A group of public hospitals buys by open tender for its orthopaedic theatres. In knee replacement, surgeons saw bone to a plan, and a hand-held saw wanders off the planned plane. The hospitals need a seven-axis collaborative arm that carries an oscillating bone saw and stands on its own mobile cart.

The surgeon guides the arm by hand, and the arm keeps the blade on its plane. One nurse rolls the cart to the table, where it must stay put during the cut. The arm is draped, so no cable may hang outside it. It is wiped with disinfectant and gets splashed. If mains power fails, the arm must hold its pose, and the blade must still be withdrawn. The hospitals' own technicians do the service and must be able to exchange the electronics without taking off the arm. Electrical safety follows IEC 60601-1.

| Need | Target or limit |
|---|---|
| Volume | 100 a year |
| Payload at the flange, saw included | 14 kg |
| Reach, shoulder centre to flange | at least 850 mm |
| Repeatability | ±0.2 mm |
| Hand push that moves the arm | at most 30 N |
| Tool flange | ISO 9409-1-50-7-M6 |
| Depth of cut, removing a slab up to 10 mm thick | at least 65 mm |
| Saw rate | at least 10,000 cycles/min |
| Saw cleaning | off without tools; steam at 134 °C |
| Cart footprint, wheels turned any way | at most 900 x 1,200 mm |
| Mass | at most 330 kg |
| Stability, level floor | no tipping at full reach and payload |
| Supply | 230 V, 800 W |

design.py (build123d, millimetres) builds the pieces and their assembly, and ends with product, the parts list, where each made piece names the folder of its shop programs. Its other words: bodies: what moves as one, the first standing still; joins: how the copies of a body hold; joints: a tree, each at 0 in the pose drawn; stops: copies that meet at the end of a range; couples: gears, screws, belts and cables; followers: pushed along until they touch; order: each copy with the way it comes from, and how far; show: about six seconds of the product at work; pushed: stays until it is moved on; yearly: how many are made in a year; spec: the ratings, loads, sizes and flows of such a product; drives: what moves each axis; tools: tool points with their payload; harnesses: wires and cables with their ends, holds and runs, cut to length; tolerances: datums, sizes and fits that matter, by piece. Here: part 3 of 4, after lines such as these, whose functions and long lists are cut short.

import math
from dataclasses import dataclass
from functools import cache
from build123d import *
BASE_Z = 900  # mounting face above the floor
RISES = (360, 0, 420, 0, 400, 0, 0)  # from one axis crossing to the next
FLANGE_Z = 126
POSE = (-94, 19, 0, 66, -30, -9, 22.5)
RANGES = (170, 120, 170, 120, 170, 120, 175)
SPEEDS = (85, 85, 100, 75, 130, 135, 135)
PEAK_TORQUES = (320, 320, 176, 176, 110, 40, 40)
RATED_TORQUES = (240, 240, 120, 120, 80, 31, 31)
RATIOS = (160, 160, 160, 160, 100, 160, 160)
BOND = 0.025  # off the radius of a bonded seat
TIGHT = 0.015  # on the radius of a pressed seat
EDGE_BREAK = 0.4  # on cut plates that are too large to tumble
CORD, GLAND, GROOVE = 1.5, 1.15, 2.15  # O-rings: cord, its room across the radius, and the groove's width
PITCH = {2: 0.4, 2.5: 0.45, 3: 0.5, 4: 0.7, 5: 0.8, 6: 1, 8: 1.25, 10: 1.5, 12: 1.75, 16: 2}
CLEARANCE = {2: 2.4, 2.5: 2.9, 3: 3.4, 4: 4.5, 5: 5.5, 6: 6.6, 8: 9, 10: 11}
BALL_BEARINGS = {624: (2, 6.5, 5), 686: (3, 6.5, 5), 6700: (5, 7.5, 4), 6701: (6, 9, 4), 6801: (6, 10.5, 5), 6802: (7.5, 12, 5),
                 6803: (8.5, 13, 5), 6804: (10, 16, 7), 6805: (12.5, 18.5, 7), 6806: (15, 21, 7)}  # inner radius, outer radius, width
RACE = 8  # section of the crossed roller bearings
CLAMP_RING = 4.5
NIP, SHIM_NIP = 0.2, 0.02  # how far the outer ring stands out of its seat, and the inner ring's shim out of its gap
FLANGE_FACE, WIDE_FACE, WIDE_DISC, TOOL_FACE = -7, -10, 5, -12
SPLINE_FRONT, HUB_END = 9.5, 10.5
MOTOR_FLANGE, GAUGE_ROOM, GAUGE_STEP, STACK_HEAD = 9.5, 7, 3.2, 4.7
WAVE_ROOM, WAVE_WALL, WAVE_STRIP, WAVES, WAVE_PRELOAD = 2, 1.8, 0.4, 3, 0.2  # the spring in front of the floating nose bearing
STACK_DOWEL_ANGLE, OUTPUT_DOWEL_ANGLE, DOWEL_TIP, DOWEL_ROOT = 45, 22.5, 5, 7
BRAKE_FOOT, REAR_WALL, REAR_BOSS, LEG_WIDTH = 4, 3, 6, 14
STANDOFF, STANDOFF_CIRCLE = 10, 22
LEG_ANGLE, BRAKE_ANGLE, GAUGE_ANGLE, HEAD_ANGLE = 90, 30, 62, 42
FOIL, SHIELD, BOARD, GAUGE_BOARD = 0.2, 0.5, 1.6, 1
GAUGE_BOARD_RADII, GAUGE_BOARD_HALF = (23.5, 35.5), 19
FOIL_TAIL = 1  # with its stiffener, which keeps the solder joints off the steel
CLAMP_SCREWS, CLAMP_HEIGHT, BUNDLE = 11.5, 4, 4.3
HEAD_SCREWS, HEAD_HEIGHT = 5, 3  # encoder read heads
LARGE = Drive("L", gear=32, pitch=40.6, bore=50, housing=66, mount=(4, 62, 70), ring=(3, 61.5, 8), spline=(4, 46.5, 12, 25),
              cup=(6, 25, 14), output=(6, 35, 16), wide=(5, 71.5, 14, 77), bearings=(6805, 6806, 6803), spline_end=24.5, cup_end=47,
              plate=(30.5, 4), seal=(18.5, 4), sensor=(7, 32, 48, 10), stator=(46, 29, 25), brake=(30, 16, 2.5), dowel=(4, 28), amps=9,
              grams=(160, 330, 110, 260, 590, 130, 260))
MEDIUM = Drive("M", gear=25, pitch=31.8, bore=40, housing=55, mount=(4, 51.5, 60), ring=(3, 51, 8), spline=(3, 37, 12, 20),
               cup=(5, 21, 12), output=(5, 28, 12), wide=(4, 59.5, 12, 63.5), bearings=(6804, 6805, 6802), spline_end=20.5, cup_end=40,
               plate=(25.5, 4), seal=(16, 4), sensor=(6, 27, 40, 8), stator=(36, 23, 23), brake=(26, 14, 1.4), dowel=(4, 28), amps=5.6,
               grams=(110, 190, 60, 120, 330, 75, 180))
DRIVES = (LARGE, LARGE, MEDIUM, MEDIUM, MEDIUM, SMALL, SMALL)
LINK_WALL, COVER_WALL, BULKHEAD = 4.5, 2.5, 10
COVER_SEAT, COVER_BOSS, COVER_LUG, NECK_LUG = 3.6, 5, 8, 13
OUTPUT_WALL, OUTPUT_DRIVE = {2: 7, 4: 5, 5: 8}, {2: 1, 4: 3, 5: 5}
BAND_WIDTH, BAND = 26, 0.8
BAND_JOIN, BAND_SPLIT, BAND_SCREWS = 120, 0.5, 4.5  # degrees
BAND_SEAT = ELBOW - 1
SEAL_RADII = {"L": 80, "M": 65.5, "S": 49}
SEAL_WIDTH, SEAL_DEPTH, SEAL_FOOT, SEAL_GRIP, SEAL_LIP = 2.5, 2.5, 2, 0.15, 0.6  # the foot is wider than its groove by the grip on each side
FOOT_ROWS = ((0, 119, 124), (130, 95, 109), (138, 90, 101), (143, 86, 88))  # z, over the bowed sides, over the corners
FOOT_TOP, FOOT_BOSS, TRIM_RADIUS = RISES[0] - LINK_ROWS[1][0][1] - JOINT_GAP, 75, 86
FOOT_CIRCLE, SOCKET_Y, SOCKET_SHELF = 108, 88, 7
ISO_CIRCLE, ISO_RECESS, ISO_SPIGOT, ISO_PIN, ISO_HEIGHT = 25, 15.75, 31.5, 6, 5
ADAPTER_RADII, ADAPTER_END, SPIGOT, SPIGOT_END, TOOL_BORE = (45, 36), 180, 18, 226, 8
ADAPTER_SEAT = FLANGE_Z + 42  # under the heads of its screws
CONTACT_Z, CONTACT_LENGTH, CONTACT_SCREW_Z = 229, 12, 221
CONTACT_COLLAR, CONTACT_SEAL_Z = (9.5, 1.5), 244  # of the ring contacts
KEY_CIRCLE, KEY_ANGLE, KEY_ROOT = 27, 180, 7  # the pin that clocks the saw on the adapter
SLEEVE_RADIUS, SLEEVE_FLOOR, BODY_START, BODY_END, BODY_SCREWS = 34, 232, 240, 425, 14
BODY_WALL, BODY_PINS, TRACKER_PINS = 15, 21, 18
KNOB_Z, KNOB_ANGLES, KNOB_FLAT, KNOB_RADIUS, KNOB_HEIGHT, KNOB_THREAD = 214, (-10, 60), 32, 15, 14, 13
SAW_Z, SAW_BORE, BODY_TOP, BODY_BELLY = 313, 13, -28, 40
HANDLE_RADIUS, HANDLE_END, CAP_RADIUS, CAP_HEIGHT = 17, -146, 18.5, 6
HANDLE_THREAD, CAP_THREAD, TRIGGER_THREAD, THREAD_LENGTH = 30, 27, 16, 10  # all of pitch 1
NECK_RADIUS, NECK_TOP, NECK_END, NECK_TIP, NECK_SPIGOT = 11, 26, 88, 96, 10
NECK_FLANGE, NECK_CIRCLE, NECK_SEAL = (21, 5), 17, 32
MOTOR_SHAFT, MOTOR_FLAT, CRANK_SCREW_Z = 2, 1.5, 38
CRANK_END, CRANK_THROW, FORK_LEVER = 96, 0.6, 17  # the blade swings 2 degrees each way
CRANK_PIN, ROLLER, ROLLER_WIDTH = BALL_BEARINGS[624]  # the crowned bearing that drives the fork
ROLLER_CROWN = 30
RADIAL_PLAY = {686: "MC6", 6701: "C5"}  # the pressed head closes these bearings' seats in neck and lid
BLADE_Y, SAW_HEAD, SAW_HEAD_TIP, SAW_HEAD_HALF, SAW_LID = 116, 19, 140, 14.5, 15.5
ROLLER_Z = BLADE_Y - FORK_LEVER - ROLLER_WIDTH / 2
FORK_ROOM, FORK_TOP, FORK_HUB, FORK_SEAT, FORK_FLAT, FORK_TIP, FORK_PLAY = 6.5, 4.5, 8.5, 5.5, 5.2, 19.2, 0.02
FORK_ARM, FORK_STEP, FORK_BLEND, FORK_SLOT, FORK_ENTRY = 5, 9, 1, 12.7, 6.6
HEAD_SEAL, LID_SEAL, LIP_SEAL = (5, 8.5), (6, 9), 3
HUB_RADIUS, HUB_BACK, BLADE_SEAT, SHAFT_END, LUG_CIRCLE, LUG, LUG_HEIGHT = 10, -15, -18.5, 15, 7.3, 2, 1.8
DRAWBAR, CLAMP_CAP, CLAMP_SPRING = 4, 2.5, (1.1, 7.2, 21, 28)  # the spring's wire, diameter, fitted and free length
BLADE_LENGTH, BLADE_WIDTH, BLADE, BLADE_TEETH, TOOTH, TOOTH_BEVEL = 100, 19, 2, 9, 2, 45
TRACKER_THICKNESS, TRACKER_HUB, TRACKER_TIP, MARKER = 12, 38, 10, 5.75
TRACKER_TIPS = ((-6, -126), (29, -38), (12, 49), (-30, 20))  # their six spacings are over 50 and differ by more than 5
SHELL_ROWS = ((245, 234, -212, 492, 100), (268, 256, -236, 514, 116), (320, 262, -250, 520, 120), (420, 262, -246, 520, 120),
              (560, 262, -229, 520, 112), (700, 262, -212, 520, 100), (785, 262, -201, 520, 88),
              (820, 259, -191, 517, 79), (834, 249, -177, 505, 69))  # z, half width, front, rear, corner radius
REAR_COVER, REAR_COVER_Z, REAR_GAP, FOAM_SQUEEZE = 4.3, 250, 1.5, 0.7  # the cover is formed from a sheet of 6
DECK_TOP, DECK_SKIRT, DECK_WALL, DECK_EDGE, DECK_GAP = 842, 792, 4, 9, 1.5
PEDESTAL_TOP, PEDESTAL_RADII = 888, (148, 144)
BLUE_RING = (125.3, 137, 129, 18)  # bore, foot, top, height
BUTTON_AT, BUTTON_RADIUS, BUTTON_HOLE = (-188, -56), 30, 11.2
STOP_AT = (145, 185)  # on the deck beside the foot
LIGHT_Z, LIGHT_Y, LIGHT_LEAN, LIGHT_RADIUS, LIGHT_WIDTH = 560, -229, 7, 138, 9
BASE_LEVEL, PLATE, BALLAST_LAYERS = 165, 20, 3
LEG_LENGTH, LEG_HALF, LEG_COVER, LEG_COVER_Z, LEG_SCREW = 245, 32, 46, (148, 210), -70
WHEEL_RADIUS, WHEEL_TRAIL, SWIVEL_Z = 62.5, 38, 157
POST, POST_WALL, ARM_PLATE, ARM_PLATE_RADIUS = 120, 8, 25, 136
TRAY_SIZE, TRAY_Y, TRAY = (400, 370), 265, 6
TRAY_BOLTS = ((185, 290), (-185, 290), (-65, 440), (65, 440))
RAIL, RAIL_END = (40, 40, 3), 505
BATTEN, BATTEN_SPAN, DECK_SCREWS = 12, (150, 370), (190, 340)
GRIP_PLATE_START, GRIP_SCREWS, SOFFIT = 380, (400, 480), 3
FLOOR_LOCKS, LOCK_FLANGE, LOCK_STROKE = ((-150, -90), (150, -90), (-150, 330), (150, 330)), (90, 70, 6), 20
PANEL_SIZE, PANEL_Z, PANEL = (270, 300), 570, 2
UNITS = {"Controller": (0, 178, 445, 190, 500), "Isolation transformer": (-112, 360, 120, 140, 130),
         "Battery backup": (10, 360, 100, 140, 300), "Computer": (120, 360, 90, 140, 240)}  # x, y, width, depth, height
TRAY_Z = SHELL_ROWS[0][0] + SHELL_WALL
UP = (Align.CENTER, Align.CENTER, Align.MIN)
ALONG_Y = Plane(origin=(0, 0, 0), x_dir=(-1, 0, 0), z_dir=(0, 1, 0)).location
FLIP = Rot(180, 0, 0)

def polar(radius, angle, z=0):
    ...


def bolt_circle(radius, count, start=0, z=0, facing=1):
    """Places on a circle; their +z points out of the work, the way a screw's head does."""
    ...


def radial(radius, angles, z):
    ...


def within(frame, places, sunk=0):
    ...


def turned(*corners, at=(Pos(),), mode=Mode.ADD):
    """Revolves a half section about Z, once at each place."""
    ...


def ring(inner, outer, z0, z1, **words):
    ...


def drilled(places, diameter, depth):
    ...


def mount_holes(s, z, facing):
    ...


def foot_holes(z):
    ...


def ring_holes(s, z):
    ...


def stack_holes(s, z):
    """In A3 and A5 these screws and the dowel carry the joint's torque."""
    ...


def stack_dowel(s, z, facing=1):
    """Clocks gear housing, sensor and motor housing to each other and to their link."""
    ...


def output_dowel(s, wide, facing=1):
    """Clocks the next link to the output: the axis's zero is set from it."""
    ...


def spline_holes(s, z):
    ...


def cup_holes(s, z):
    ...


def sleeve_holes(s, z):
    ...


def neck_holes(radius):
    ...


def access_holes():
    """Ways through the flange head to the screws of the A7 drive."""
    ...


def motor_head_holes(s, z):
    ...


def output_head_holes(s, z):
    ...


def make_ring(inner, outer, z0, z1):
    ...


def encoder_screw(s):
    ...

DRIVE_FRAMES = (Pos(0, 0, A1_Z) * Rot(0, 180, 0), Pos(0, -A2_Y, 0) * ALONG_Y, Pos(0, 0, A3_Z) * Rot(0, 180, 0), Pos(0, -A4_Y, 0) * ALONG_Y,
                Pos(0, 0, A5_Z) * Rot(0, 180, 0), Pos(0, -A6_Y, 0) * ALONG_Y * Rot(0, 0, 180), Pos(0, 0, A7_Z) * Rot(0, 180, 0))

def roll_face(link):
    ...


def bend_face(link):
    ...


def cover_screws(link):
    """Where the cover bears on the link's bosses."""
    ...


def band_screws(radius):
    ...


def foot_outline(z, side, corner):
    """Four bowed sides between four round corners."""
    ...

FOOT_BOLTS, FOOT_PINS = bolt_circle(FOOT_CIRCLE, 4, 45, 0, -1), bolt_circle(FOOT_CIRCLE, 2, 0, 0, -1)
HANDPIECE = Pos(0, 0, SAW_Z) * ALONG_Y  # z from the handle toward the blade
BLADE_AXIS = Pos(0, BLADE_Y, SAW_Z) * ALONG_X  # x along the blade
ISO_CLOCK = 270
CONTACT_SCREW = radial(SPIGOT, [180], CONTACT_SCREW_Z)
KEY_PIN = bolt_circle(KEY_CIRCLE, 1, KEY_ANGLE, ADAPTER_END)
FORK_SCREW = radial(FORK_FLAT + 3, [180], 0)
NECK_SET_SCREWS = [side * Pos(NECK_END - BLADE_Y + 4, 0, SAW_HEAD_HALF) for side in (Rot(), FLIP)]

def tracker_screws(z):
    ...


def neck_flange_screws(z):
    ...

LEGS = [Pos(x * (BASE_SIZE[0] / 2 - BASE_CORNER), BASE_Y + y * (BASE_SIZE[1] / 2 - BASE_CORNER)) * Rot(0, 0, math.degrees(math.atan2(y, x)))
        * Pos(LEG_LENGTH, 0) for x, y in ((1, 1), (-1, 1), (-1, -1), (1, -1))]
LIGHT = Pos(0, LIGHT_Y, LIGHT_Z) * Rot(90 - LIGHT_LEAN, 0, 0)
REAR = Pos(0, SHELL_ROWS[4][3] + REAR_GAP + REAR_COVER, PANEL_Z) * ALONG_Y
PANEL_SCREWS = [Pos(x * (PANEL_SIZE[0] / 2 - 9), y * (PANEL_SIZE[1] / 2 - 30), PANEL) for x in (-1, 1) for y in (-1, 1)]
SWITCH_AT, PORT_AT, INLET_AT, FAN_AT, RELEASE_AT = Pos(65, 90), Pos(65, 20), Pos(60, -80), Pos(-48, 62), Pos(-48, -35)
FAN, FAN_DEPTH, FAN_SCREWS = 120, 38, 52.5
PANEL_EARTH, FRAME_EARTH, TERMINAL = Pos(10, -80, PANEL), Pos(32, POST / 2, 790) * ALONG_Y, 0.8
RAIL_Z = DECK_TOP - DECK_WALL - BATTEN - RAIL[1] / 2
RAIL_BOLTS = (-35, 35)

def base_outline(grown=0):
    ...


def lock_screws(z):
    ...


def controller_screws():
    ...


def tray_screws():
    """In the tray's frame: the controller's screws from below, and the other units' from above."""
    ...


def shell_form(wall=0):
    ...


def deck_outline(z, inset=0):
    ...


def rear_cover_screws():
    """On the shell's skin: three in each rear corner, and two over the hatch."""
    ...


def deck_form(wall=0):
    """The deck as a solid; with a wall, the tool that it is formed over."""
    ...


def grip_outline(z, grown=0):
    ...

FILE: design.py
def make_deck_gasket():
    """Fills the slot between the deck's skirt and the shell, flush with the shell."""
    with BuildPart() as gasket:
        extrude(deck_outline(DECK_SKIRT + 1, -DECK_GAP - 2 * FOAM_SQUEEZE), SHELL_ROWS[-1][0] - DECK_SKIRT - 2)
        add(shell_form(), mode=Mode.INTERSECT)
        add(deck_form(), mode=Mode.SUBTRACT)
    return gasket.part


def make_foot_bead():
    """Seals the foot in the blue ring."""
    with BuildPart() as bead:
        ring(0, BLUE_RING[0], 0, PEDESTAL_TOP + BLUE_RING[3] - BASE_Z)
        loft([foot_outline(*row) for row in FOOT_ROWS[:2]], mode=Mode.SUBTRACT)
    return bead.part


def make_grip_liner():
    with BuildPart() as liner:
        extrude(grip_outline(DECK_TOP, -0.3), DECK_SKIRT - DECK_TOP)
        extrude(grip_outline(DECK_TOP, 8), 2.5)
        extrude(grip_outline(DECK_SKIRT, -3), 60, mode=Mode.SUBTRACT)
        fillet(liner.edges().group_by(Axis.Z)[-1], 1.5)
    return liner.part


def make_deck_soffit():
    """Closes the deck's overhang from below, so that the fan draws its air past the equipment"""
    _, half, front, rear, corner = SHELL_ROWS[6]
    with BuildPart() as soffit:
        with BuildSketch():
            add(deck_outline(0, DECK_WALL + 0.2))
            add(grip_outline(0), mode=Mode.SUBTRACT)
            with Locations((0, (front + rear) / 2)):
                RectangleRounded(2 * half, rear - front, corner, mode=Mode.SUBTRACT)
        extrude(amount=SOFFIT, dir=(0, 0, 1))
    return soffit.part


def make_blue_ring():
    bore, foot, top, height = BLUE_RING
    with BuildPart() as collar:
        turned((bore, 0), (foot, 0), (foot, height - foot + top), (top, height), (bore, height))
    return collar.part


def make_light_ring():
    inner = LIGHT_RADIUS - LIGHT_WIDTH
    with BuildPart() as diffuser:
        turned((inner - 8, -12), (LIGHT_RADIUS, -12), (LIGHT_RADIUS, 3), (inner, 3), (inner, -3), (inner - 8, -3))
    return diffuser.part


def make_front_disc():
    return make_ring(0, LIGHT_RADIUS - LIGHT_WIDTH - 0.3, 0, 3)


def leg_hood(wall=0):
    """The leg cover as a solid; with a wall, the room under it."""
    z0, z1 = LEG_COVER_Z
    with BuildPart() as hood:
        with BuildSketch(Plane.XY.offset(z0)):
            with Locations((-LEG_LENGTH / 2, 0)):
                SlotCenterToCenter(LEG_LENGTH, 2 * (LEG_COVER - wall))
        extrude(amount=z1 - z0 - wall, taper=1.5)
        fillet(hood.edges().group_by(Axis.Z)[-1], 28 - wall)
    return hood.part


def leg_cover_end():
    return loft([LEGS[0].inverse() * Pos(0, 0, z) * base_outline(gap) for z, gap in ((LEG_COVER_Z[0], 0.5), (LEG_COVER_Z[1] + 1, 4))], mode=Mode.PRIVATE)


def make_leg_cover():
    seat, ceiling = BASE_LEVEL + PLATE, LEG_COVER_Z[1] - 3
    with BuildPart() as cover:
        add(leg_hood())
        add([leg_hood(3), leg_cover_end()], mode=Mode.SUBTRACT)
        turned((1.75, seat), (4.2, seat), (4.5, ceiling), (1.55, ceiling), at=[Pos(LEG_SCREW, 0)])
    return cover.part


def panel_outline():
    """With the fan's grille: the edges that a hand meets."""
    with BuildSketch() as outline:
        RectangleRounded(*PANEL_SIZE, 20)
        with Locations(FAN_AT):
            for y in range(-52, 53, 8):
                length = round(math.sqrt((FAN / 2 - 2) ** 2 - y * y)) - 2
                with Locations((-2 - length / 2, y), (2 + length / 2, y)):
                    SlotOverall(length, 5, mode=Mode.SUBTRACT)
    return outline.sketch


def make_service_panel(broken=True):
    with BuildPart() as panel:
        extrude(panel_outline(), PANEL)
        if broken:
            back, *_, front = panel.faces().sort_by(Axis.Z)
            chamfer(front.edges() + back.outer_wire().edges(), EDGE_BREAK)
        with BuildSketch():
            with Locations(SWITCH_AT, PORT_AT, RELEASE_AT):
                Circle(BUTTON_HOLE)
            with Locations(INLET_AT):
                RectangleRounded(28.4, 48.4, 2)
                with GridLocations(40, 1, 2, 1):
                    Circle(CLEARANCE[3] / 2)
            with Locations(FAN_AT):
                with GridLocations(2 * FAN_SCREWS, 2 * FAN_SCREWS, 2, 2):
                    Circle(CLEARANCE[4] / 2)
        extrude(amount=PANEL, mode=Mode.SUBTRACT)
        drilled(PANEL_SCREWS, 5, PANEL)
        drilled([PANEL_EARTH], 4, PANEL)
    return panel.part


def castor_kingpin(play):
    return [(0, SWIVEL_Z - 22 - play), (16 + play, SWIVEL_Z - 22 - play), (16 + play, SWIVEL_Z - 17 + play), (12 + play, SWIVEL_Z - 17 + play), (12 + play, SWIVEL_Z)]


def make_castor_stem():
    with BuildPart() as stem:
        turned(*castor_kingpin(0), (24, SWIVEL_Z), (24, BASE_LEVEL), (0, BASE_LEVEL))
        drilled([Pos(0, 0, BASE_LEVEL)], 12, 24)
    return stem.part


def make_castor_fork():
    with BuildPart() as fork:
        ring(0, 24, 2 * WHEEL_RADIUS + 3, SWIVEL_Z)
        with Locations((0, 0, 2 * WHEEL_RADIUS + 3)):
            Box(WHEEL_RADIUS, 30, 6, align=(Align.MIN, Align.CENTER, Align.MIN))  # the brake's pedal
        with BuildSketch(Plane.XZ):
            SlotCenterPoint((WHEEL_TRAIL / 2, 1.55 * WHEEL_RADIUS), (WHEEL_TRAIL, WHEEL_RADIUS), 44)
        extrude(amount=11, both=True)
        ring(0, 6.05, -12, 12, at=[Pos(WHEEL_TRAIL, 0, WHEEL_RADIUS) * ALONG_Y], mode=Mode.SUBTRACT)
        turned(*castor_kingpin(0.05), (0, SWIVEL_Z), mode=Mode.SUBTRACT)
    return fork.part


def make_castor_wheel():
    side = ((6, 11.2), (WHEEL_RADIUS - 12, 11.2), (WHEEL_RADIUS - 12, 34, 2), (0, 37))
    with BuildPart() as wheel:
        turned(*side, *[(r, -z, *edge) for r, z, *edge in side[::-1]])
    return wheel.part


def make_castor_tyre():
    with BuildPart() as tyre:
        turned((WHEEL_RADIUS - 12, 11.2), (WHEEL_RADIUS, 11.2, 3), (WHEEL_RADIUS, 32, 3), (WHEEL_RADIUS - 12, 32))
    return tyre.part


def make_floor_lock():
    with BuildPart() as lock:
        with Locations((0, 0, BASE_LEVEL - LOCK_FLANGE[2])):
            Box(*LOCK_FLANGE, align=UP)
        ring(0, 24, 45, BASE_LEVEL)
        with Locations((0, 0, 70)):
            Box(100, 28, 8, align=(Align.MIN, Align.CENTER, Align.MIN))
        turned((0, 45), (14.05, 45), (14.05, 100), (18.5, 100), (18.5, 105 + LOCK_STROKE), (0, 105 + LOCK_STROKE), mode=Mode.SUBTRACT)
        drilled(lock_screws(BASE_LEVEL - LOCK_FLANGE[2]), CLEARANCE[8], LOCK_FLANGE[2])
    return lock.part


def make_floor_lock_foot():
    with BuildPart() as foot:
        turned((0, 0), (30, 0), (30, 10, 3), (14, 10), (14, 100), (18, 100), (18, 105), (0, 105))
    return foot.part


def make_button(radius, height, wall):
    """A 22 mm panel button."""
    with BuildPart() as button:
        turned((0, height), (0.6 * radius, height, 1), (0.6 * radius, height - 2), (radius, height - 2, 1), (radius, max(height - 12, 0.5)),
               (15, max(height - 14, 0.4)), (15, 0), (11, 0), (11, -wall - 35), (0, -wall - 35))
    return button.part


def make_mains_inlet():
    with BuildPart() as inlet:
        with BuildSketch():
            RectangleRounded(50, 54, 5)
        extrude(amount=3)
        with BuildSketch():
            RectangleRounded(28, 48, 2)
        extrude(amount=-40)
        with BuildSketch(Plane.XY.offset(3)):
            RectangleRounded(24, 16, 2)
        extrude(amount=-16, mode=Mode.SUBTRACT)
        drilled(bolt_circle(20, 2, 0, 3), CLEARANCE[3], 3)
    return inlet.part


def make_fan():
    with BuildPart() as fan:
        with BuildSketch():
            RectangleRounded(FAN, FAN, 4)
            Circle(FAN / 2 - 2, mode=Mode.SUBTRACT)
            Circle(22)
            with PolarLocations(40, 4, 45):
                Rectangle(40, 5)
        extrude(amount=-FAN_DEPTH)
        drilled(list(GridLocations(2 * FAN_SCREWS, 2 * FAN_SCREWS, 2, 2)), 4, 8)
    return fan.part


def make_network_port():
    with BuildPart() as port:
        turned((0, 4), (14, 4, 1), (14, 0), (11, 0), (11, -30), (0, -30))
        with BuildSketch(Plane.XY.offset(4)):
            Rectangle(11.9, 8.3)  # RJ45
        extrude(amount=-14, mode=Mode.SUBTRACT)
    return port.part


def make_tapping_screw(length):
    with BuildPart() as screw:
        turned((0, -length), (2.1, -length), (2.1, 0), (4, 0), (4, 3, 1), (0, 3))
    return screw.part


# ================================================================ the machine, copy by copy
PLACES, PIECES, BODIES, JOINS, JOINTS, STOPS, COUPLES, AXIS_DRIVES, HARNESSES = {}, {}, {"cart": []}, [], [], [], [], [], []
WHITE, SILVER, POWDER = "white paint", "aluminium", "light grey paint"
FOAM_GASKET = "form-in-place gasket of closed-cell polyurethane foam"
AL7075, AL6061, A356, CRMO = "aluminium 7075-T6", "aluminium 6061-T6", "aluminium A356", "alloy steel 42CrMo4"
S235, SS303, SS304, SS420 = "mild steel S235", "stainless steel 303", "stainless steel 304", "stainless steel 420"


def made(name, material, finish, **words):
    PIECES[name] = {"folder": name.lower().replace(" ", "_"), "material": material, "finish": finish, **words}
    return name


def bought(name, sold_as, **words):
    PIECES[name] = {"bought": sold_as, **words}
    return name


def put(name, place, body="cart"):
    """Places one more copy of a piece, and gives that copy's name."""
    PLACES.setdefault(name, []).append(place)
    copy = f"{name}-{len(PLACES[name])}"
    BODIES.setdefault(body, []).append(copy)
    return copy


def screws(thread, length, places, body="cart", kind="Cap"):
    """Class 12.9 in the arm, stainless in the saw; both get threadlocker, except at the covers, the knobs and the blade."""
    standard = {"Cap": "ISO4762", "Countersunk": "ISO10642", "Button": "ISO7380", "Set": "ISO4026"}[kind]
    name = bought(f"{kind} screw M{thread}x{length}", f"{standard} M{thread}x{length}")
    return [put(name, place, body) for place in places]


def point(frame, *spot):
    return [round(v, 3) for v in (frame * Pos(*spot)).position]


def way(frame, *direction):
    return [round(v, 6) for v in (frame * Pos(*direction)).position - frame.position]


def threads(places, thread, depth, male=False, pitch=None):
    return [{"male": male, "d": thread, "pitch": pitch or PITCH[thread], "from": point(p, 0, 0, 0), "to": point(p, 0, 0, -depth)} for p in places]


def step(copies, direction=None, travel=None):
    copies = [copies] if isinstance(copies, str) else list(copies)
    return {"put": copies, "from": direction, "travel": travel} if direction else {"put": copies}


def group(name, steps, direction, travel):
    return [{"group": name, "steps": steps}, step("@" + name, direction, travel)]


def join(kind, *pairs):
    JOINS.extend([a, b, kind] for a, b in pairs)


def hinge(name, on, moves, frame, **words):
    JOINTS.append({"name": name, "type": "hinge", "on": on, "moves": moves, "at": point(frame, 0, 0, 0), "axis": way(frame, 0, 0, 1), **words})


def ball_bearing(number, place, inner_body, outer_body):
    """All are sealed on both sides; the saw's are stainless, with a grease that bears steam."""
    inner, outer, width = BALL_BEARINGS[number]
    sold_as, words = f"BEARING {number}", {}
    if number < 6800 or number == 6806:
        material = "stainless steel" if number < 6800 else "steel"
        sold_as = f"sealed {material} ball bearing {number}-2RS, {2 * inner:g} x {2 * outer:g} x {width}" + f", outer ring crowned R{ROLLER_CROWN}" * (number == 624)
        if number in RADIAL_PLAY:
            sold_as += f", radial play {RADIAL_PLAY[number]}"
        grams = {624: 3, 686: 2.5, 6700: 2, 6701: 3, 6806: 24}[number]
        words = {part: {"material": material, "grams": round(share * grams, 1)} for part, share in (("inner", 0.2), ("outer", 0.8))}
    return [put(bought(f"Bearing {number} {part}", sold_as, **words.get(part, {})), place, body) for part, body in (("inner", inner_body), ("outer", outer_body))]


def dowel(diameter, length, place, seat, body):
    """A hardened stainless dowel, pressed into the copy seat."""
    pin = put(bought(f"Dowel {diameter}x{length}", f"hardened dowel pin ISO 8734 C1, {diameter} m6 x {length}", material="stainless steel"), place, body)
    join("press", (pin, seat))
    return pin


# Frames of the links: ZEROS before each joint has turned, FRAMES after
FRAMES, ZEROS = [Pos(0, 0, BASE_Z)], [None]
for number, (rise, angle) in enumerate(zip(RISES, POSE), 1):
    ZEROS.append(FRAMES[-1] * Pos(0, 0, rise))
    FRAMES.append(ZEROS[-1] * (Rot(0, 0, angle) if number % 2 else Rot(0, angle, 0)))
LINKS = [frame * turn for frame, turn in zip(FRAMES, (Rot(), FLIP, Rot(), Rot(0, 180, 0), Rot(0, 0, 180), FLIP, Rot()))]
LINK_BODIES = ["cart", *(f"link {n}" for n in range(1, 8))]
TOOL = FRAMES[7] * Rot(0, 0, -90)
HOUSED_IN = (0, 1, 2, 3, 4, 6, 6)  # the wrist housing holds both A6 and A7
HOUSINGS = [LINKS[link] * frame for link, frame in zip(HOUSED_IN, DRIVE_FRAMES)]
OUTPUTS = [(ZEROS[n] * FRAMES[n].inverse() if n == 6 else FRAMES[n] * ZEROS[n].inverse()) * HOUSINGS[n - 1] for n in range(1, 8)]
FITTED = {}  # the copies of each drive that wires and links meet


def gauge_board_frame(s):
    return Rot(0, 0, GAUGE_ANGLE - 90) * Pos(0, s.recess - 0.7 - GAUGE_BOARD_RADII[1], s.sensor_end + FOIL_TAIL)

def fit_drive(n):
    """Places drive An, and gives the steps that build it on the bench."""
    s, at, out, ratio = DRIVES[n - 1], HOUSINGS[n - 1], OUTPUTS[n - 1], RATIOS[n - 1]
    fixed, turning, rotor_body = LINK_BODIES[HOUSED_IN[n - 1]], LINK_BODIES[5 if n == 6 else n], f"A{n} rotor"
    rear, front = way(at, 0, 0, 1), way(at, 0, 0, -1)
    bearing_g, spline_g, cup_g, cam_g, stator_g, rotor_g, brake_g = s.grams

    def own(name, material, frame=at, body=fixed):
        return put(made(f"{name} {s.tag}", material, {AL7075: SILVER, CRMO: "blackened steel", SS304: "stainless steel"}.get(material, "black rubber")), frame, body)

    def unit(name, sold_as, grams, frame=at, body=fixed, material="steel", **words):
        return put(bought(f"{name} {s.tag}", sold_as, material=material, grams=grams, **words), frame, body)

    gear = f"strain wave gear set size {s.gear}, ratio {ratio}, hollow shaft"
    motor = f"frameless servo motor {2 * s.stator[0]} x {s.stator[2]}, 48 V {s.amps} A"
    brake = f"spring-applied brake 48 V 6 W, {s.brake[2]} N m"
    roller = f"crossed roller bearing RA{2 * s.bore}08UU, {2 * s.bore} x {2 * (s.bore + RACE)} x {RACE}"
    motor_encoder, output_encoder = (f"{kind} ring encoder 3.3 V, 125 C, size {s.tag}" for kind in ("incremental inductive", "absolute magnetic"))

    housing, gear_housing, spider = own("Motor housing", AL7075), own("Neck gear housing" if n in (3, 5) else "Gear housing", AL7075), own("Brake housing", AL7075)
    sensor, shield, plate = own("Torque sensor", CRMO), own("Grease shield", "rubber NBR"), own("Cup clamp plate", CRMO)
    outer_ring, inner_ring = own("Outer clamp ring", AL7075), own("Inner clamp ring", SS304, out, turning)
    shaft, tube = own("Motor shaft", CRMO, at, rotor_body), own("Centre tube", SS304, out, turning)
    flange = put(made("Flange head", AL7075, "chrome"), out, turning) if n == 7 else own("Wide flange" if n % 2 else "Output flange", AL7075, out, turning)
    races = [unit("Main bearing inner", roller, bearing_g / 2, out, turning), unit("Main bearing outer", roller, bearing_g / 2)]
    spline = unit(f"Circular spline {ratio}", gear, spline_g, out, turning, threads=threads(spline_holes(s, HUB_END), s.spline[0], s.spline_end - HUB_END))
    cup, cam = unit(f"Flexspline {ratio}", gear, cup_g), unit(f"Wave generator {ratio}", gear, cam_g, at, rotor_body)
    stator, rotor = unit("Motor stator", motor, stator_g, finish="copper"), unit("Motor rotor", motor, rotor_g, at, rotor_body)
    brake_holes = bolt_circle(s.brake[0] - 3.5, 3, BRAKE_ANGLE, s.brake_end)
    coil = unit("Brake body", brake, 0.85 * brake_g, finish="blackened steel", threads=threads(brake_holes, 3, 5.6))
    disc = unit("Brake disc", brake, 0.15 * brake_g, at, rotor_body)
    motor_ring = unit("Motor encoder ring", motor_encoder, 6, at, rotor_body, finish="blackened steel")
    motor_head = unit("Motor encoder head", motor_encoder, 2, material="PBT-GF30", finish="black plastic")
    output_ring = unit("Output encoder ring", output_encoder, 9, at, turning, finish="blackened steel", threads=threads(encoder_screw(s), 2, 6))
    output_head = unit("Output encoder head", output_encoder, 2, material="PBT-GF30", finish="black plastic")
    foil = unit("Strain gauge foil", f"strain gauge foil, 8 x 1 kohm in two bridges, size {s.tag}", 0.2, material="polyimide", finish="#c8801e plastic")
    seal = unit("Shaft seal", f"shaft lip seal {2 * s.shaft:g} x {2 * s.seal[0]:g} x {s.seal[1]}", 1, material="rubber FKM", finish="black rubber")
    nose = ball_bearing(s.bearings[0], at * Pos(0, 0, HUB_END - BALL_BEARINGS[s.bearings[0]][2]), rotor_body, turning)
    wall = ball_bearing(s.bearings[1], at * Pos(0, 0, s.wall_bearing), rotor_body, fixed)
    nose_seat, nose_width = BALL_BEARINGS[s.bearings[0]][1:]
    springy = {"material": "spring steel", "flexible": True}
    wave = unit("Wave spring", f"wave spring washer for a bearing seat of {2 * nose_seat:g}, 35 N at {WAVE_ROOM} high", 0.5,
                out * Pos(0, 0, HUB_END - nose_width - WAVE_ROOM), turning, **springy)
    bore_ring = unit("Bore retaining ring", f"flat-wire circlip for a bore of {2 * s.wall_seat:g}", 1, at * Pos(0, 0, s.wall_groove), **springy)
    shaft_ring = unit("Shaft retaining ring", f"flat-wire circlip for a shaft of {2 * s.shaft:g}", 0.8, at * Pos(0, 0, s.shaft_groove), rotor_body, **springy)
    tail = ball_bearing(s.bearings[2], at * Pos(0, 0, s.brake_end + 1), turning, fixed)
    gauges = put(made("Gauge board", "FR4", "green plastic"), at * gauge_board_frame(s), fixed)
    standoff = bought("Standoff", "hex standoff M2.5 x 10, male and female", material="brass", grams=1.2,
                      threads=threads([Pos()], 2.5, REAR_WALL, male=True) + threads([Pos(0, 0, STANDOFF)], 2.5, 6))
    standoffs = [put(standoff, place, fixed) for place in within(at, bolt_circle(STANDOFF_CIRCLE, 3 if n < 7 else 1, LEG_ANGLE, s.back))]
    length, tip = (22, -1) if n in (3, 5) else (s.dowel[1], DOWEL_TIP)  # radial screws clock A3 and A5 in their links
    stack_pin = dowel(s.dowel[0], length, at * stack_dowel(s, s.seat + tip, -1)[0], gear_housing, fixed)
    output_pin = [] if n % 2 else [step(dowel(s.dowel[0], DOWEL_TIP + DOWEL_ROOT, within(out, output_dowel(s, False), DOWEL_TIP)[0], flange, turning), front, 15)]

    join("press", (tail[1], spider), (cam, shaft), (seal, plate))
    join("press", (nose[0], shaft))  # its outer ring slides in the flange, on the wave spring
    join("press", (tail[0], tube))  # a light fit: without its encoder ring, the tube draws out to the front with the flange
    join("glue", (stator, housing), (rotor, shaft), (motor_ring, shaft), (tube, flange), (foil, sensor), (shield, sensor), (gauges, foil))
    join("solder", (gauges, foil))  # through the board's six plated holes, onto the pads of the foil's tail
    join("glue", (wall[0], shaft), (wall[1], housing))  # between shoulders and circlips, it takes the wave generator's thrust both ways
    limit, joint = RANGES[n - 1], FRAMES[n] if n % 2 else FRAMES[n] * ALONG_Y
    drawn_at = POSE[n - 1] + 90 * (n == 1)  # the middle of A1's range points to the cart's front
    hinge(f"A{n}", LINK_BODIES[n - 1], LINK_BODIES[n], joint, at=point(at, 0, 0, RACE / 2), range=[-limit - drawn_at, limit - drawn_at])
    hinge(rotor_body, fixed, rotor_body, joint, at=point(at, 0, 0, s.wall_bearing + 2))
    turns = ratio + 1  # the flexspline stands and the circular spline turns
    COUPLES.append({"follows": rotor_body, "drive": f"A{n}", "ratio": -turns if n == 6 else turns, "between": [cam, spline], "unit": True})
    AXIS_DRIVES.append({"joint": f"A{n}", "by": [stator, rotor], "rated": RATED_TORQUES[n - 1], "peak": PEAK_TORQUES[n - 1], "speed": SPEEDS[n - 1], "brake": True})
    FITTED[n] = dict(stator=stator, brake=coil, motor_head=motor_head, output_head=output_head, gauges=gauges, tube=tube, flange=flange, post=standoffs[0])

    steps = [
        step(housing), step(wall, rear, 45), step(bore_ring, rear, 35), step(stator, rear, 35),
        *group(f"A{n} shaft", [step(shaft), step(rotor, rear, 40), step(motor_ring, rear, 20)], rear, 100), step(shaft_ring, front, 60),
        *group(f"A{n} sensor", [step(sensor), step(foil, rear, 12), step(gauges, rear, 10), step(shield, front, 10)], front, 60),
        step(cup, front, 55), *group(f"A{n} plate", [step(plate), step(seal, front, 10)], front, 55),
        step(screws(s.cup[0], s.cup[2], within(at, cup_holes(s, s.plate_front)), fixed), front, 60),
        step(cam, front, 30), step(nose, front, 12),  # pressed while the shaft's bare rear end stands on an anvil
        *group(f"A{n} brake", [step(spider), step(tail, rear, 10), step([coil, disc], front, 35),
                               step(screws(3, 8, within(at, brake_holes, -REAR_WALL), fixed, "Countersunk"), rear, 15)], rear, 25),
        step(screws(2.5, 8, within(at, sleeve_holes(s, s.stator_end)), fixed), rear, 40),
        step(motor_head, way(at, polar(1, HEAD_ANGLE)), 50), step(screws(2, 6, within(at, motor_head_holes(s, s.stator_end + HEAD_HEIGHT)), fixed), rear, 35),
        *group(f"A{n} gear housing", [step(gear_housing), step(stack_pin, rear, 15)], front, 70),
        step(screws(s.ring[0], 16, within(at, stack_holes(s, s.seat), STACK_HEAD), fixed), rear, 80),
        step(spline, front, 30), step(inner_ring, front, 15), step(races, front, 15), step(outer_ring, front, 10),
        step(screws(s.ring[0], 8, within(at, ring_holes(s, -CLAMP_RING), 3), fixed), front, 15),
        *group(f"A{n} output", [step(flange), step(wave, rear, 12), step(tube, rear, 25), *output_pin], front, s.tube_end + 10),
        step(screws(s.spline[0], s.spline[3], within(out, spline_holes(s, FLANGE_FACE), 4.5), turning), front, 40),
        step(output_ring, rear, 10), step(screws(2, 6, within(at, encoder_screw(s)), turning, "Set"), way(at, 0, -1, 0), 12),
        step([output_head, *standoffs], rear, 15),
        step(screws(2, 6, within(at, output_head_holes(s, s.back + HEAD_HEIGHT)), fixed), rear, 20)]
    if n == 7:
        socket = put(bought("Flange socket", "push-pull socket, 5 pins, 60 V 5 A", material="brass", grams=5), out * Pos(0, 0, FLANGE_FACE), turning)
        join("glue", (socket, tube))
        return [*steps, step(socket, front, 15)]
    face = out * Pos(0, 0, WIDE_FACE if n % 2 else FLANGE_FACE) * FLIP
    FITTED[n].update(clamp=put(made("Harness clamp", "PA12", "black plastic"), face, turning), face=face)
    steps += [step(FITTED[n]["clamp"], front, 10), step(screws(2.5, 8, within(face, bolt_circle(CLAMP_SCREWS, 2, 0, CLAMP_HEIGHT)), turning), front, 12)]
    return steps + (fit_board(n) if n < 6 else [])


def fit_board(n):
    s, at, body = DRIVES[n - 1], HOUSINGS[n - 1], LINK_BODIES[HOUSED_IN[n - 1]]
    board = put(made("Wrist board" if n == 6 else "Drive board", "FR4", "green plastic"), at * Pos(0, 0, s.board), body)
    fixing = screws(2.5, 6, within(at, bolt_circle(STANDOFF_CIRCLE, 3, LEG_ANGLE, s.board + BOARD)), body)
    grommet = put(bought("Grommet", f"split cable grommet for an 18 hole, bore {BUNDLE}", material="silicone", finish="black rubber"), at * Pos(0, 0, s.board), body)
    join("press", (grommet, board))
    FITTED[n].update(board=board, grommet=grommet, last=fixing[1])
    rear = way(at, 0, 0, 1)
    return [*group(f"A{n} board", [step(board), step(grommet, rear, 10)], rear, 60), step(fixing, rear, 60)]


def fit_link(link):
    return put(made(f"Link {link}", A356, WHITE), LINKS[link], LINK_BODIES[link])


def fit_gap_seal(s, face, seat, body):
    name = bought(f"Gap seal {s.tag}", f"face lip seal {2 * SEAL_RADII[s.tag]:g} x {SEAL_WIDTH}", material="rubber EPDM", finish="dark grey rubber", grams=3)
    seal = put(name, face * Pos(0, 0, -SEAL_DEPTH), body)
    join("press", (seal, seat))  # moulded to order; both walls of the groove squeeze its foot
    return step(seal, way(face, 0, 0, 1), 10)


def fit_cover(link):
    body, outward = LINK_BODIES[link], way(LINKS[link], 0, 1, 0)
    cover = put(made(f"Link {link} cover", "PA12", WHITE), LINKS[link], body)
    gasket = put(bought(f"Link {link} gasket", FOAM_GASKET, material="foam", finish="grey rubber"), LINKS[link], body)
    join("glue", (gasket, cover))
    return [*group(f"cover {link}", [step(cover), {"put": [gasket], "in_place": "poured"}], outward, 80),
            step(screws(3, 8, within(LINKS[link], cover_screws(link), -COVER_SEAT), body), outward, 80)]


def fit_roll_link(n):
    """Link 1, 3 or 5 on the bench, with its roll drive screwed under it."""
    thread, circle, length, _ = DRIVES[n - 1].wide
    rear, link = way(HOUSINGS[n - 1], 0, 0, 1), fit_link(n)
    fixing = screws(thread, length, within(OUTPUTS[n - 1], bolt_circle(circle, 12, 15, WIDE_FACE + WIDE_DISC)), LINK_BODIES[n])
    pin = dowel(DRIVES[n - 1].dowel[0], DOWEL_TIP + DOWEL_ROOT, within(OUTPUTS[n - 1], output_dowel(DRIVES[n - 1], True), DOWEL_ROOT)[0], link, LINK_BODIES[n])
    return [step(link), step(pin, rear, 50), *group(f"A{n} drive", fit_drive(n), rear, 50), step(fixing, rear, 150)]


def fit_housed_drive(n, face):
    """A2, A4, A6 or A7 goes into its link from the joint face."""
    s, link, front = DRIVES[n - 1], HOUSED_IN[n - 1], way(HOUSINGS[n - 1], 0, 0, -1)
    body = LINK_BODIES[link]
    return [fit_gap_seal(s, LINKS[link] * face, f"Link {link}-1", body), *group(f"A{n} drive", fit_drive(n), front, 180),
            step(screws(s.mount[0], s.mount[2], within(HOUSINGS[n - 1], mount_holes(s, NIP, -1)), body), front, 130)]


def fit_output_screws(n, link):
    thread, circle, length = DRIVES[n - 1].output
    places = within(OUTPUTS[n - 1], bolt_circle(circle, 8, 0, FLANGE_FACE - OUTPUT_WALL[link], -1))
    return step(screws(thread, length, places, LINK_BODIES[link]), way(HOUSINGS[n - 1], 0, 0, -1), 60)


def fit_neck(link):
    """The next link's roll drive goes into link 2 or 4; a band hides the radial screws."""
    body, face = LINK_BODIES[link], LINKS[link] * roll_face(link)
    steps = [fit_gap_seal(MEDIUM, face, f"Link {link}-1", body), *group(f"link {link + 1} unit", fit_roll_link(link + 1), way(face, 0, 0, 1), 110)]
    places = within(HOUSINGS[link], neck_holes(BAND_SEAT), 0.5)
    steps += [step(screw, way(place, 0, 0, 1), 30) for screw, place in zip(screws(5, 20, places, body, "Countersunk"), places)]
    steps += [step(put(made("Trim band", SS304, "stainless steel"), half, body), way(half, polar(1, BAND_JOIN + 90)), 80) for half in (face, face * Rot(0, 0, 180))]
    places = within(face, band_screws(BAND_SEAT + BAND))
    return steps + [step(screw, way(place, 0, 0, 1), 15) for screw, place in zip(screws(3, 6, places, body, "Button"), places)]


def fit_foot():
    """The foot goes down through the blue ring; its screws and plug are reached through the hatch."""
    up, down, base = [0, 0, 1], [0, 0, -1], FRAMES[0]
    foot, trim = put(made("Foot", A356, WHITE), base), put(made("Foot trim ring", AL6061, SILVER), base)
    socket = put(bought("Foot socket", "M23 hybrid socket, 10 pins, 20 A, earth pin leading and on the shell", material="brass", grams=60,
                        threads=threads([FLIP], 20, 10, male=True, pitch=1.5)), base * Pos(0, SOCKET_Y, 0))
    join("glue", (trim, foot))
    steps = group("foot unit", [
        step(foot), step(socket, down, 20), step(trim, up, 20), fit_gap_seal(LARGE, base * Pos(0, 0, FOOT_TOP), trim, "cart"),
        *group("link 1 unit", fit_roll_link(1), up, 140),
        step(screws(4, 30, within(HOUSINGS[0], foot_holes(LARGE.seat + BULKHEAD))), down, 125)], up, 40)
    bead = put(bought("Foot bead", "bead of polyurethane sealant", material="TPU", finish="#6f9ae8 plastic"), base)
    join("glue", (bead, "Blue ring-1"))
    return [*steps, step(screws(10, 40, within(base, FOOT_BOLTS, -ARM_PLATE)), down, 140), {"put": [bead], "in_place": "poured"}]


def fit_arm():
    steps = []
    for n in (2, 4):
        steps += fit_housed_drive(n, bend_face(n - 1))
        steps += [step(fit_link(n), way(LINKS[n], 0, 1, 0), 130), fit_output_screws(n, n), *fit_neck(n), *fit_cover(n)]
    wrist = [step(fit_link(6)), *fit_housed_drive(6, bend_face(6)), *fit_housed_drive(7, roll_face(6)), *fit_board(6)]
    plug = bought("Blanking plug", "silicone blanking plug for a 6.2 hole", material="silicone", finish="grey rubber")
    plugs = [put(plug, place, "link 7") for place in within(OUTPUTS[6], access_holes())]
    join("press", *[(copy, "Flange head-1") for copy in plugs])
    return [*steps, *group("wrist", wrist, way(LINKS[6], 0, 1, 0), 150), fit_output_screws(6, 5),
            *fit_cover(5), *fit_cover(6), step(plugs, way(TOOL, 0, 0, 1), 10)]


def o_ring(bore, place):
    return put(bought(f"O-ring {bore:g}", f"ORING {bore:g}x{CORD}", material="rubber EPDM", finish="black rubber"), place * Pos(0, 0, GROOVE / 2), "link 7")


def fit_saw_head():
    """The head on the bench, with its fork, shaft and blade clamp."""
    body, pivot, steel, black = "link 7", TOOL * BLADE_AXIS, "stainless steel", "black anodised aluminium"
    near, far, up = way(pivot, 0, 0, 1), way(pivot, 0, 0, -1), way(pivot, -1, 0, 0)
    head, lid = put(made("Saw head", AL6061, black), pivot, body), put(made("Saw lid", AL6061, black), pivot, body)
    fork, shaft, clamp = (put(made(name, SS420, steel), pivot, "blade") for name in ("Saw fork", "Blade shaft", "Blade clamp"))
    nut = put(made("Clamp nut", SS303, steel), pivot, "blade")
    spring = put(made("Clamp spring", SS304, steel), pivot * Pos(0, 0, SHAFT_END - CLAMP_SPRING[2]), "blade")
    blade = put(made("Saw blade", SS420, steel), pivot * Pos(0, 0, BLADE_SEAT - BLADE), "blade")
    head_bearing, lid_bearing = (ball_bearing(number, pivot * side * Pos(0, 0, FORK_ROOM), "blade", body) for number, side in ((6700, Rot()), (6701, FLIP)))
    head_seal, lid_seal = (put(bought(name, f"shaft lip seal {2 * inner} x {2 * outer:g} x {LIP_SEAL}", material="rubber FKM", finish="black rubber", grams=1),
                               pivot * side * Pos(0, 0, SAW_HEAD_HALF - LIP_SEAL), body)
                           for name, (inner, outer), side in (("Head seal", HEAD_SEAL, Rot()), ("Lid seal", LID_SEAL, FLIP)))
    join("glue", (head_bearing[1], head), (lid_bearing[1], lid))
    join("press", (lid, head), (fork, shaft), (head_seal, head), (lid_seal, lid), (head_bearing[0], shaft), (lid_bearing[0], shaft))
    hinge("blade", body, "blade", pivot, range=[-2.2, 2.2])
    return [step(head), {"put": [fork], "path": [way(pivot, FORK_ENTRY, 0, 0), way(pivot, 0, 0, -25)]},
            *group("saw lid", [step(lid), step(lid_bearing, near, 10), step(lid_seal, far, 10)], far, 15),
            step(shaft, far, 35),  # a tube anvil through the head's empty seats backs the fork, and the fork backs the lid's bearing
            step(head_bearing, near, 15), step(head_seal, near, 10),  # pressed to the shaft's shoulder while the hub stands on an anvil
            step(screws(3, 3, within(pivot, FORK_SCREW), "blade", "Set"), up, 25), step(blade, far, 10), step(clamp, far, 45), step(spring, near, 30), step(nut, near, 10)]


def fit_saw():
    """Sealed all round and made for the steam autoclave; it comes off the adapter with its two knobs."""
    body, hand, pivot = "link 7", TOOL * HANDPIECE, TOOL * BLADE_AXIS
    ahead, behind, up, down, near, far = (way(TOOL, *v) for v in ((0, 0, 1), (0, 0, -1), (0, -1, 0), (0, 1, 0), (1, 0, 0), (-1, 0, 0)))
    steel, black, anodised = "stainless steel", "black anodised aluminium", "anodised aluminium"
    adapter, sleeve = put(made("Tool adapter", AL6061, "grey anodised aluminium"), TOOL, body), put(made("Coupling sleeve", AL6061, anodised), TOOL, body)
    pin, key = (put(bought("Flange pin", "ground diamond locating pin 6 p6 x 14", material=steel), TOOL * place, body)
                for place in (Rot(0, 0, ISO_CLOCK) * Pos(ISO_CIRCLE, 0, FLANGE_Z - KEY_ROOT), KEY_PIN[0] * Pos(0, 0, KEY_ROOT) * FLIP))
    words = {"material": steel, "grams": 10}  # a stainless shell round insulated gold contacts
    springs = put(bought("Spring contacts", "spring contact insert 16, 5 pins, 60 V 6 A, earth pin leading and on the shell", **words), TOOL * Pos(0, 0, CONTACT_Z - CONTACT_LENGTH), body)
    targets = put(bought("Ring contacts", "glass-sealed ring contact insert 16, 5 rings, 60 V 6 A, earth ring on the shell, autoclavable", **words), TOOL, body)
    casting = put(made("Saw body", A356, "nickel"), TOOL, body)
    handle = put(made("Saw handle", AL6061, anodised), hand, body)
    cap = put(made("Handle cap", AL6061, anodised), hand, body)
    trigger = put(bought("Trigger", "momentary push button 16 mm with panel seal, two make contacts, IP69K, autoclavable", material=steel, grams=15,
                         threads=threads([Pos()], TRIGGER_THREAD, 12, True, 1)), hand * Pos(0, 0, HANDLE_END - CAP_HEIGHT) * FLIP, body)
    neck, crank = put(made("Saw neck", SS303, steel), hand, body), put(made("Saw crank", SS420, steel), hand, "saw crank")
    sold_as = "autoclavable brushless motor 22 x 110 with potted driver, 48 V 80 W, 4.6 A peak, earth lead on its case"
    motor = put(bought("Saw motor", sold_as, material=steel, grams=170, threads=threads([Pos(0, 0, NECK_TOP) * FLIP], 14, 5, male=True, pitch=1)), hand, body)
    rotor = put(bought("Saw motor rotor", sold_as, material=steel, grams=40), hand, "saw crank")
    crank_bearing, eccentric = ball_bearing(686, hand * Pos(0, 0, NECK_TIP - 6), "saw crank", body), hand * Pos(CRANK_THROW, 0, ROLLER_Z)
    roller = ball_bearing(624, eccentric, "saw crank", "saw roller")
    tracker = put(made("Tool tracker", AL6061, black), TOOL * Pos(0, 0, BODY_END), body)
    marker = bought("Marker", "reflective marker sphere 11.5 on an M3 stud", material="ABS", finish="grey plastic", grams=1, threads=threads([Pos()], 3, 5, male=True))
    markers = [put(marker, TOOL * Pos(x, y, BODY_END + TRACKER_THICKNESS), body) for x, y in TRACKER_TIPS]
    pins, length = [], DOWEL_TIP + DOWEL_ROOT
    for places, side in ((bolt_circle(BODY_PINS, 2, 0, BODY_START), behind), (bolt_circle(TRACKER_PINS, 2, 0, BODY_END, -1), ahead)):
        first, second = within(TOOL, places, DOWEL_TIP)
        diamond = put(bought("Body pin", "ground diamond locating pin 4 p6 x 12", material=steel), second, body)
        join("press", (diamond, casting))
        pins += [step([dowel(4, length, first, casting, body), diamond], side, 15)]
    pins += [step(dowel(3, length, within(hand, bolt_circle(NECK_CIRCLE, 1, 90, BODY_BELLY), DOWEL_ROOT)[0], casting, body), down, 25)]
    join("glue", (crank_bearing[1], neck))
    join("press", (pin, adapter), (key, adapter), ("Saw head-1", neck), (crank_bearing[0], crank), (roller[0], crank))
    hinge("saw", body, "saw crank", hand * Pos(0, 0, NECK_TIP - 3))
    hinge("saw roller", "saw crank", "saw roller", eccentric * Pos(0, 0, ROLLER_WIDTH / 2))
    AXIS_DRIVES.append({"joint": "saw", "by": [motor, rotor], "rated": 0.055, "peak": 0.15, "speed": 72000, "brake": False})
    steps = [
        *group("adapter", [step(adapter), step(pin, behind, 20), step(key, ahead, 20)], ahead, 20),
        step(screws(6, 50, within(TOOL, bolt_circle(ISO_CIRCLE, 4, ISO_CLOCK + 45, ADAPTER_SEAT)), body), ahead, 120),
        step(springs, ahead, 15), step(screws(4, 8, within(TOOL, CONTACT_SCREW, SPIGOT - TOOL_BORE - 8 + BOND), body, "Set"), far, 15),
        *group("saw", [
            step(casting), *pins,
            *group("handpiece", [step([motor, rotor]), step(crank, down, 20),
                                 step(screws(3, 3, within(hand, radial(MOTOR_FLAT + 3, [0], CRANK_SCREW_Z)), "saw crank", "Set"), far, 10),
                                 *group("neck", [step(neck), step(o_ring(23.5, hand * Pos(0, 0, NECK_SEAL)), up, 15)], down, 90),
                                 step(crank_bearing, down, 20), step(roller, down, 10)], down, 150),
            step(screws(3, 12, within(hand, neck_flange_screws(BODY_BELLY + NECK_FLANGE[1])), body), down, 25),
            *group("contacts", [step(targets), step(o_ring(13.5, TOOL * Pos(0, 0, CONTACT_SEAL_Z)), ahead, 20)], behind, 25),
            step(sleeve, behind, 15), step(screws(4, 16, within(TOOL, bolt_circle(BODY_SCREWS, 4, 45, SLEEVE_FLOOR, -1)), body), behind, 75),
            *group("handle", [step(handle), step(o_ring(28.5, hand * Pos(0, 0, BODY_TOP)), down, 15)], up, 80),
            *group("handle cap", [step(cap), step(o_ring(25.5, hand * Pos(0, 0, HANDLE_END)), down, 15), step(trigger, up, 25)], up, 20),
            *group("saw head", fit_saw_head(), down, 25),
            *(step(screw, side, 10) for screw, side in zip(screws(3, 4, within(pivot, NECK_SET_SCREWS, 0.5 - 2 * TIGHT), body, "Set"), (near, far))),
            step(tracker, ahead, 10), step(screws(5, 14, within(TOOL, tracker_screws(BODY_END + TRACKER_THICKNESS), 5.5), body) + markers, ahead, 25)], ahead, 60)]
    knob = made("Locking knob", SS303, steel)
    return steps + [step(put(knob, place, body), way(place, 0, 0, 1), 30) for place in within(TOOL, radial(KNOB_FLAT, KNOB_ANGLES, KNOB_Z))]


def fit_button(name, sold_as, finish, place, wall):
    """A panel button comes from outside, its nut from inside."""
    thread = threads([Pos()], 22, wall + 10, male=True, pitch=1)
    button = put(bought(name, sold_as, material="PC", finish=finish, grams=45, threads=thread), place)
    nut = put(bought("Button nut", "ring nut M22 x 1", material="PA6", finish="black plastic", grams=3, threads=threads([Pos()], 22, 5, pitch=1)), place * Pos(0, 0, -wall))
    return [step(button, way(place, 0, 0, 1), 50), step(nut, way(place, 0, 0, -1), 50)]


def fit_inserts(places, seat):
    inserts = [put(bought("Insert M4x5", "INSERT M4x5"), place) for place in places]
    join("press", *[(insert, seat) for insert in inserts])  # melted in
    return [step(insert, way(place, 0, 0, 1), 10) for insert, place in zip(inserts, places)]


def fit_cart():
    up, down = [0, 0, 1], [0, 0, -1]
    base = put(made("Base plate", S235, POWDER), Pos(0, 0, BASE_LEVEL))
    ballast = [put(made("Ballast plate", S235, POWDER), Pos(0, 0, BASE_LEVEL + PLATE * k)) for k in range(1, BALLAST_LAYERS + 1)]
    post, arm_plate = put(made("Post", S235, POWDER), Pos()), put(made("Arm plate", S235, POWDER), FRAMES[0])
    pins = (bought("Dowel 6x20", "ISO2338 6x20"), bought("Foot pin", "ground diamond locating pin 6 p6 x 20", material="steel"))
    pins = [put(pin, place) for pin, place in zip(pins, within(FRAMES[0], FOOT_PINS, 8))]
    join("weld", *zip([base, *ballast], ballast), (post, base), (arm_plate, post))
    join("press", *[(pin, arm_plate) for pin in pins])
    steps = [step(base), step(post, up, 20), *(step(plate, up, 700) for plate in ballast), step(arm_plate, up, 20), step(pins, up, 20)]
    for k, leg in enumerate(LEGS, 1):
        sold_as, swivel = "twin-wheel swivel castor 125, 150 kg, with a brake on wheels and swivel", Pos(leg.position) * Rot(0, 0, 135)
        axle, body = swivel * Pos(WHEEL_TRAIL, 0, WHEEL_RADIUS) * ALONG_Y, f"wheel {k}"
        stem = put(bought("Castor stem", sold_as, material="steel", grams=150, threads=threads([Pos(0, 0, BASE_LEVEL)], 12, 24)), swivel)
        fork = put(bought("Castor fork", sold_as, material="steel", finish="dark grey plastic", grams=450), swivel, f"swivel {k}")
        wheel = put(bought("Castor wheel", sold_as, material="PA6", finish="light grey plastic", grams=300), axle, body)
        tyres = [put(bought("Castor tyre", sold_as, material="TPU", finish="black rubber", grams=100), axle * side, body) for side in (Rot(), FLIP)]
        hinge(f"swivel {k}", "cart", f"swivel {k}", swivel * Pos(0, 0, SWIVEL_Z - 8), holds_by=[stem, fork])
        hinge(body, f"swivel {k}", body, axle, holds_by=[fork, wheel])
        cover = put(made("Leg cover", "ABS", "#4a4f55 plastic"), leg)
        screw = put(bought("Tapping screw 4.2x32", "TAPPING 4.2x32"), leg * Pos(LEG_SCREW, 0, BASE_LEVEL) * FLIP)
        steps += [step([stem, fork, wheel, *tyres], down, 20), step(screws(12, 40, [leg * Pos(0, 0, BASE_LEVEL + PLATE)]), up, 50), step(cover, up, 100), step(screw, down, 50)]
    for k, (x, y) in enumerate(FLOOR_LOCKS, 1):
        sold_as, place, body = "pedal floor brake 165, 150 kg, with return spring and a toggle past centre", Pos(x, y) * Rot(0, 0, 180 * (x < 0)), f"floor lock {k}"
        unit = [put(bought(name, sold_as, material="steel", finish="dark grey paint", grams=grams), place, on)
                for name, grams, on in (("Floor lock", 1000, "cart"), ("Floor lock foot", 400, body))]
        hinge(body, "cart", body, place * Pos(0, 0, 70), type="slide", range=[0, LOCK_STROKE], holds_by=unit)
        STOPS.extend({"joint": body, "at": at, "between": unit} for at in (0, LOCK_STROKE))
        steps += [step(unit, down, 20), step(screws(8, 20, within(place, lock_screws(BASE_LEVEL - LOCK_FLANGE[2]))), down, 30)]

    shell, diffuser = put(made("Cart shell", "PA6", "white plastic"), Pos()), put(made("Light ring", "acrylic", "#fffdf2 plastic"), LIGHT)
    lamp = put(bought("LED ring", "LED ring module 270, 24 V 5 W", material="aluminium", grams=40), LIGHT)
    disc = put(made("Front disc", "ABS", "white plastic"), LIGHT * Pos(0, 0, -3))
    join("glue", (diffuser, shell), (lamp, diffuser), (disc, diffuser))
    outward = way(LIGHT, 0, 0, 1)
    steps += group("shell", [step(shell), *fit_inserts(rear_cover_screws(), shell),
                             *group("light", [step(diffuser), step(lamp, way(LIGHT, 0, 0, -1), 10), step(disc, outward, 15)], outward, 40)], up, 680)
    return [*steps, {"put": screws(4, 8, [FRAME_EARTH * Pos(0, 0, TERMINAL)]), "path": [[0, 110, 0], [0, 0, 130]]}]


def fit_equipment():
    """The units are screwed to their tray on the bench; it goes in and out through the hatch, with deck and arm in place."""
    up, down = [0, 0, 1], [0, 0, -1]
    tray, units = put(made("Equipment tray", "aluminium 5052-H32", SILVER), Pos(0, 0, TRAY_Z)), []
    for name, sold_as, grams in (("Controller", "robot controller 230 V, fused outputs 48 V 10 A (20 A peak), unswitched 48 V 2 A and 24 V 1 A with earthed return, "
                                  "brake chopper 52 V with 1 kW resistor, two-channel stop with 0.5 s delay and a release input", 23000),
                                 ("Isolation transformer", "medical isolation transformer 230 V 1000 VA", 11000),
                                 ("Battery backup", "uninterruptible power supply 230 V 1000 VA with remote on/off", 9000), ("Computer", "medical computer 230 V 120 W", 3500)):
        words = {"threads": threads(controller_screws(), 5, 10)} if name == "Controller" else {}
        units += [put(bought(name, sold_as, material="steel", finish="dark grey paint", grams=grams, **words), Pos(*UNITS[name][:2], TRAY_Z + TRAY))]
    below, above = (within(Pos(0, 0, TRAY_Z), places) for places in tray_screws())
    return [{"group": "equipment", "steps": [step(tray), step(units, up, 10), step(screws(5, 12, below, kind="Countersunk"), down, 20), step(screws(5, 8, above), up, 20)]},
            {"put": ["@equipment"], "path": [[0, 0, 15], [0, 460, 0]]},
            step(screws(8, 25, [Pos(x, y, TRAY_Z + TRAY) for x, y in TRAY_BOLTS]), up, 40)]

def fit_deck():
    up, steps, battens, fixing, grip_screws = [0, 0, 1], [], [], [], []
    deck, liner = put(made("Deck", "ABS", "#8d9292 plastic"), Pos()), put(made("Grip liner", "PA12", "#2a62b0 paint"), Pos())
    for side, face in zip((1, -1), radial(POST / 2 + RAIL[2], (0, 180), RAIL_Z)):
        place = Pos(side * (POST + RAIL[0]) / 2, 0, RAIL_Z)
        rail = put(made("Right deck rail" if side > 0 else "Left deck rail", S235, POWDER), place)
        plug = bought("Rail plug", "ribbed tube plug 40 x 40", material="LDPE", finish="black plastic", grams=8)
        plugs = [put(plug, place * Pos(0, RAIL_END)), put(plug, place * Pos(0, -POST / 2) * FLIP)]
        battens += [put(made("Deck batten", "ABS", "#8d9292 plastic"), place * Pos(0, 0, RAIL[1] / 2))]
        for group_of, stations in ((fixing, DECK_SCREWS), (grip_screws, GRIP_SCREWS)):
            group_of += screws(5, 14, [place * Pos(0, y, RAIL[1] / 2 - RAIL[2]) * FLIP for y in stations])
        join("glue", (battens[-1], deck))
        join("press", *[(copy, rail) for copy in plugs])  # their ribs grip the tube
        way_in = [[100 * side, 0, 0], [0, 0, 120]]
        steps += [{"group": f"plugged {rail}", "steps": [step(rail), step(plugs[0], [0, 1, 0], 14), step(plugs[1], [0, -1, 0], 14)]},
                  {"put": [f"@plugged {rail}"], "path": way_in}, {"put": screws(8, 12, [face * Pos(0, y) for y in RAIL_BOLTS]), "path": way_in}]
    plate = put(made("Grip plate", AL6061, SILVER), Pos(0, 0, RAIL_Z + RAIL[1] / 2))
    collar = put(made("Blue ring", "ABS", "#6f9ae8 plastic"), Pos(0, 0, PEDESTAL_TOP))
    gasket = put(bought("Deck gasket", FOAM_GASKET, material="foam", finish="dark grey rubber"), Pos())
    soffit = put(made("Deck soffit", "ABS", "#8d9292 plastic"), Pos(0, 0, DECK_SKIRT))
    join("glue", (liner, deck), (collar, deck), (gasket, deck), (soffit, deck))
    buttons = [*fit_button("Deck button", "flat push button 22 mm, 24 V, IP65", "grey plastic", Pos(*BUTTON_AT, DECK_TOP), DECK_WALL),
               *fit_button("Stop button", "emergency stop button 22 mm, two break contacts, 24 V, IP65", "red plastic", Pos(*STOP_AT, DECK_TOP), DECK_WALL)]
    from_below = [[0, 0, -140], [0, 350, 0]]
    return [*steps, step(plate, up, 30), {"put": grip_screws, "path": from_below},
            *group("deck", [step(deck), step(liner, up, 60), step(collar, up, 10), step(battens, [0, 0, -1], 50), *buttons, {"put": [gasket], "in_place": "poured"}], up, 160),
            {"put": fixing, "path": from_below}, {"put": [soffit], "path": [[0, 0, -SOFFIT - 1], [0, 220, 0]]}]


def fit_rear_cover():
    cover = put(made("Rear cover", "ABS", "white plastic"), Pos())
    gasket = put(bought("Rear gasket", FOAM_GASKET, material="foam", finish="grey rubber"), Pos())
    join("glue", (gasket, cover))
    places = within(Pos(), rear_cover_screws(), -REAR_GAP - REAR_COVER)
    return [*group("rear cover", [step(cover), *fit_inserts(within(REAR, PANEL_SCREWS, PANEL), cover), {"put": [gasket], "in_place": "poured"}], [0, 1, 0], 100),
            *(step(screw, way(place, 0, 0, 1), 15) for screw, place in zip(screws(4, 12, places, kind="Button"), places))]


def fit_service_panel():
    outward, inward = way(REAR, 0, 0, 1), way(REAR, 0, 0, -1)
    panel, fan_holes = put(made("Service panel", "aluminium 5052-H32", WHITE), REAR), list(GridLocations(2 * FAN_SCREWS, 2 * FAN_SCREWS, 2, 2))
    inlet = put(bought("Mains inlet", "IEC C14 inlet with switch, fuse and filter, 250 V 6 A", material="PA6-GF30 V0", finish="black plastic", grams=90), REAR * INLET_AT * Pos(0, 0, PANEL))
    fan = put(bought("Fan", "fan 120 x 38, 24 V 6 W, 190 m3/h", material="PBT-GF30", finish="black plastic", grams=250, threads=threads(fan_holes, 4, 8)), REAR * FAN_AT)
    inlet_holes = within(REAR * INLET_AT, bolt_circle(20, 2, 0, PANEL + 3))
    small = screws(3, 10, inlet_holes, kind="Button") + screws(4, 8, within(REAR * FAN_AT, fan_holes, -PANEL), kind="Button")
    nuts = [put(bought("Lock nut M3", "ISO10511 M3"), place * FLIP) for place in within(Pos(), inlet_holes, PANEL + 3)]
    stud = put(bought("Earth stud", "STUD M4x10"), REAR * PANEL_EARTH * FLIP)
    nuts += [put(bought("Lock nut M4", "ISO10511 M4"), REAR * PANEL_EARTH * FLIP * Pos(0, 0, PANEL + TERMINAL))]
    join("press", (stud, panel))
    ports = [*fit_button("Power switch", "latching on/off push button 22 mm, 24 V", "grey plastic", REAR * SWITCH_AT * Pos(0, 0, PANEL), PANEL),
             *fit_button("Brake release", "guarded hold-to-run push button 22 mm, two make contacts, 24 V", "yellow plastic", REAR * RELEASE_AT * Pos(0, 0, PANEL), PANEL),
             *fit_button("Network port", "RJ45 panel coupler 22 mm with a 4 kV network isolator", "black plastic", REAR * PORT_AT * Pos(0, 0, PANEL), PANEL)]
    return [*group("panel", [step(panel), step(stud, outward, 15), step(inlet, outward, 50), step(fan, inward, 50), step(small, outward, 15),
                             step(nuts, inward, 15), *ports], outward, 50),
            step(screws(4, 8, within(REAR, PANEL_SCREWS), kind="Button"), outward, 15)]
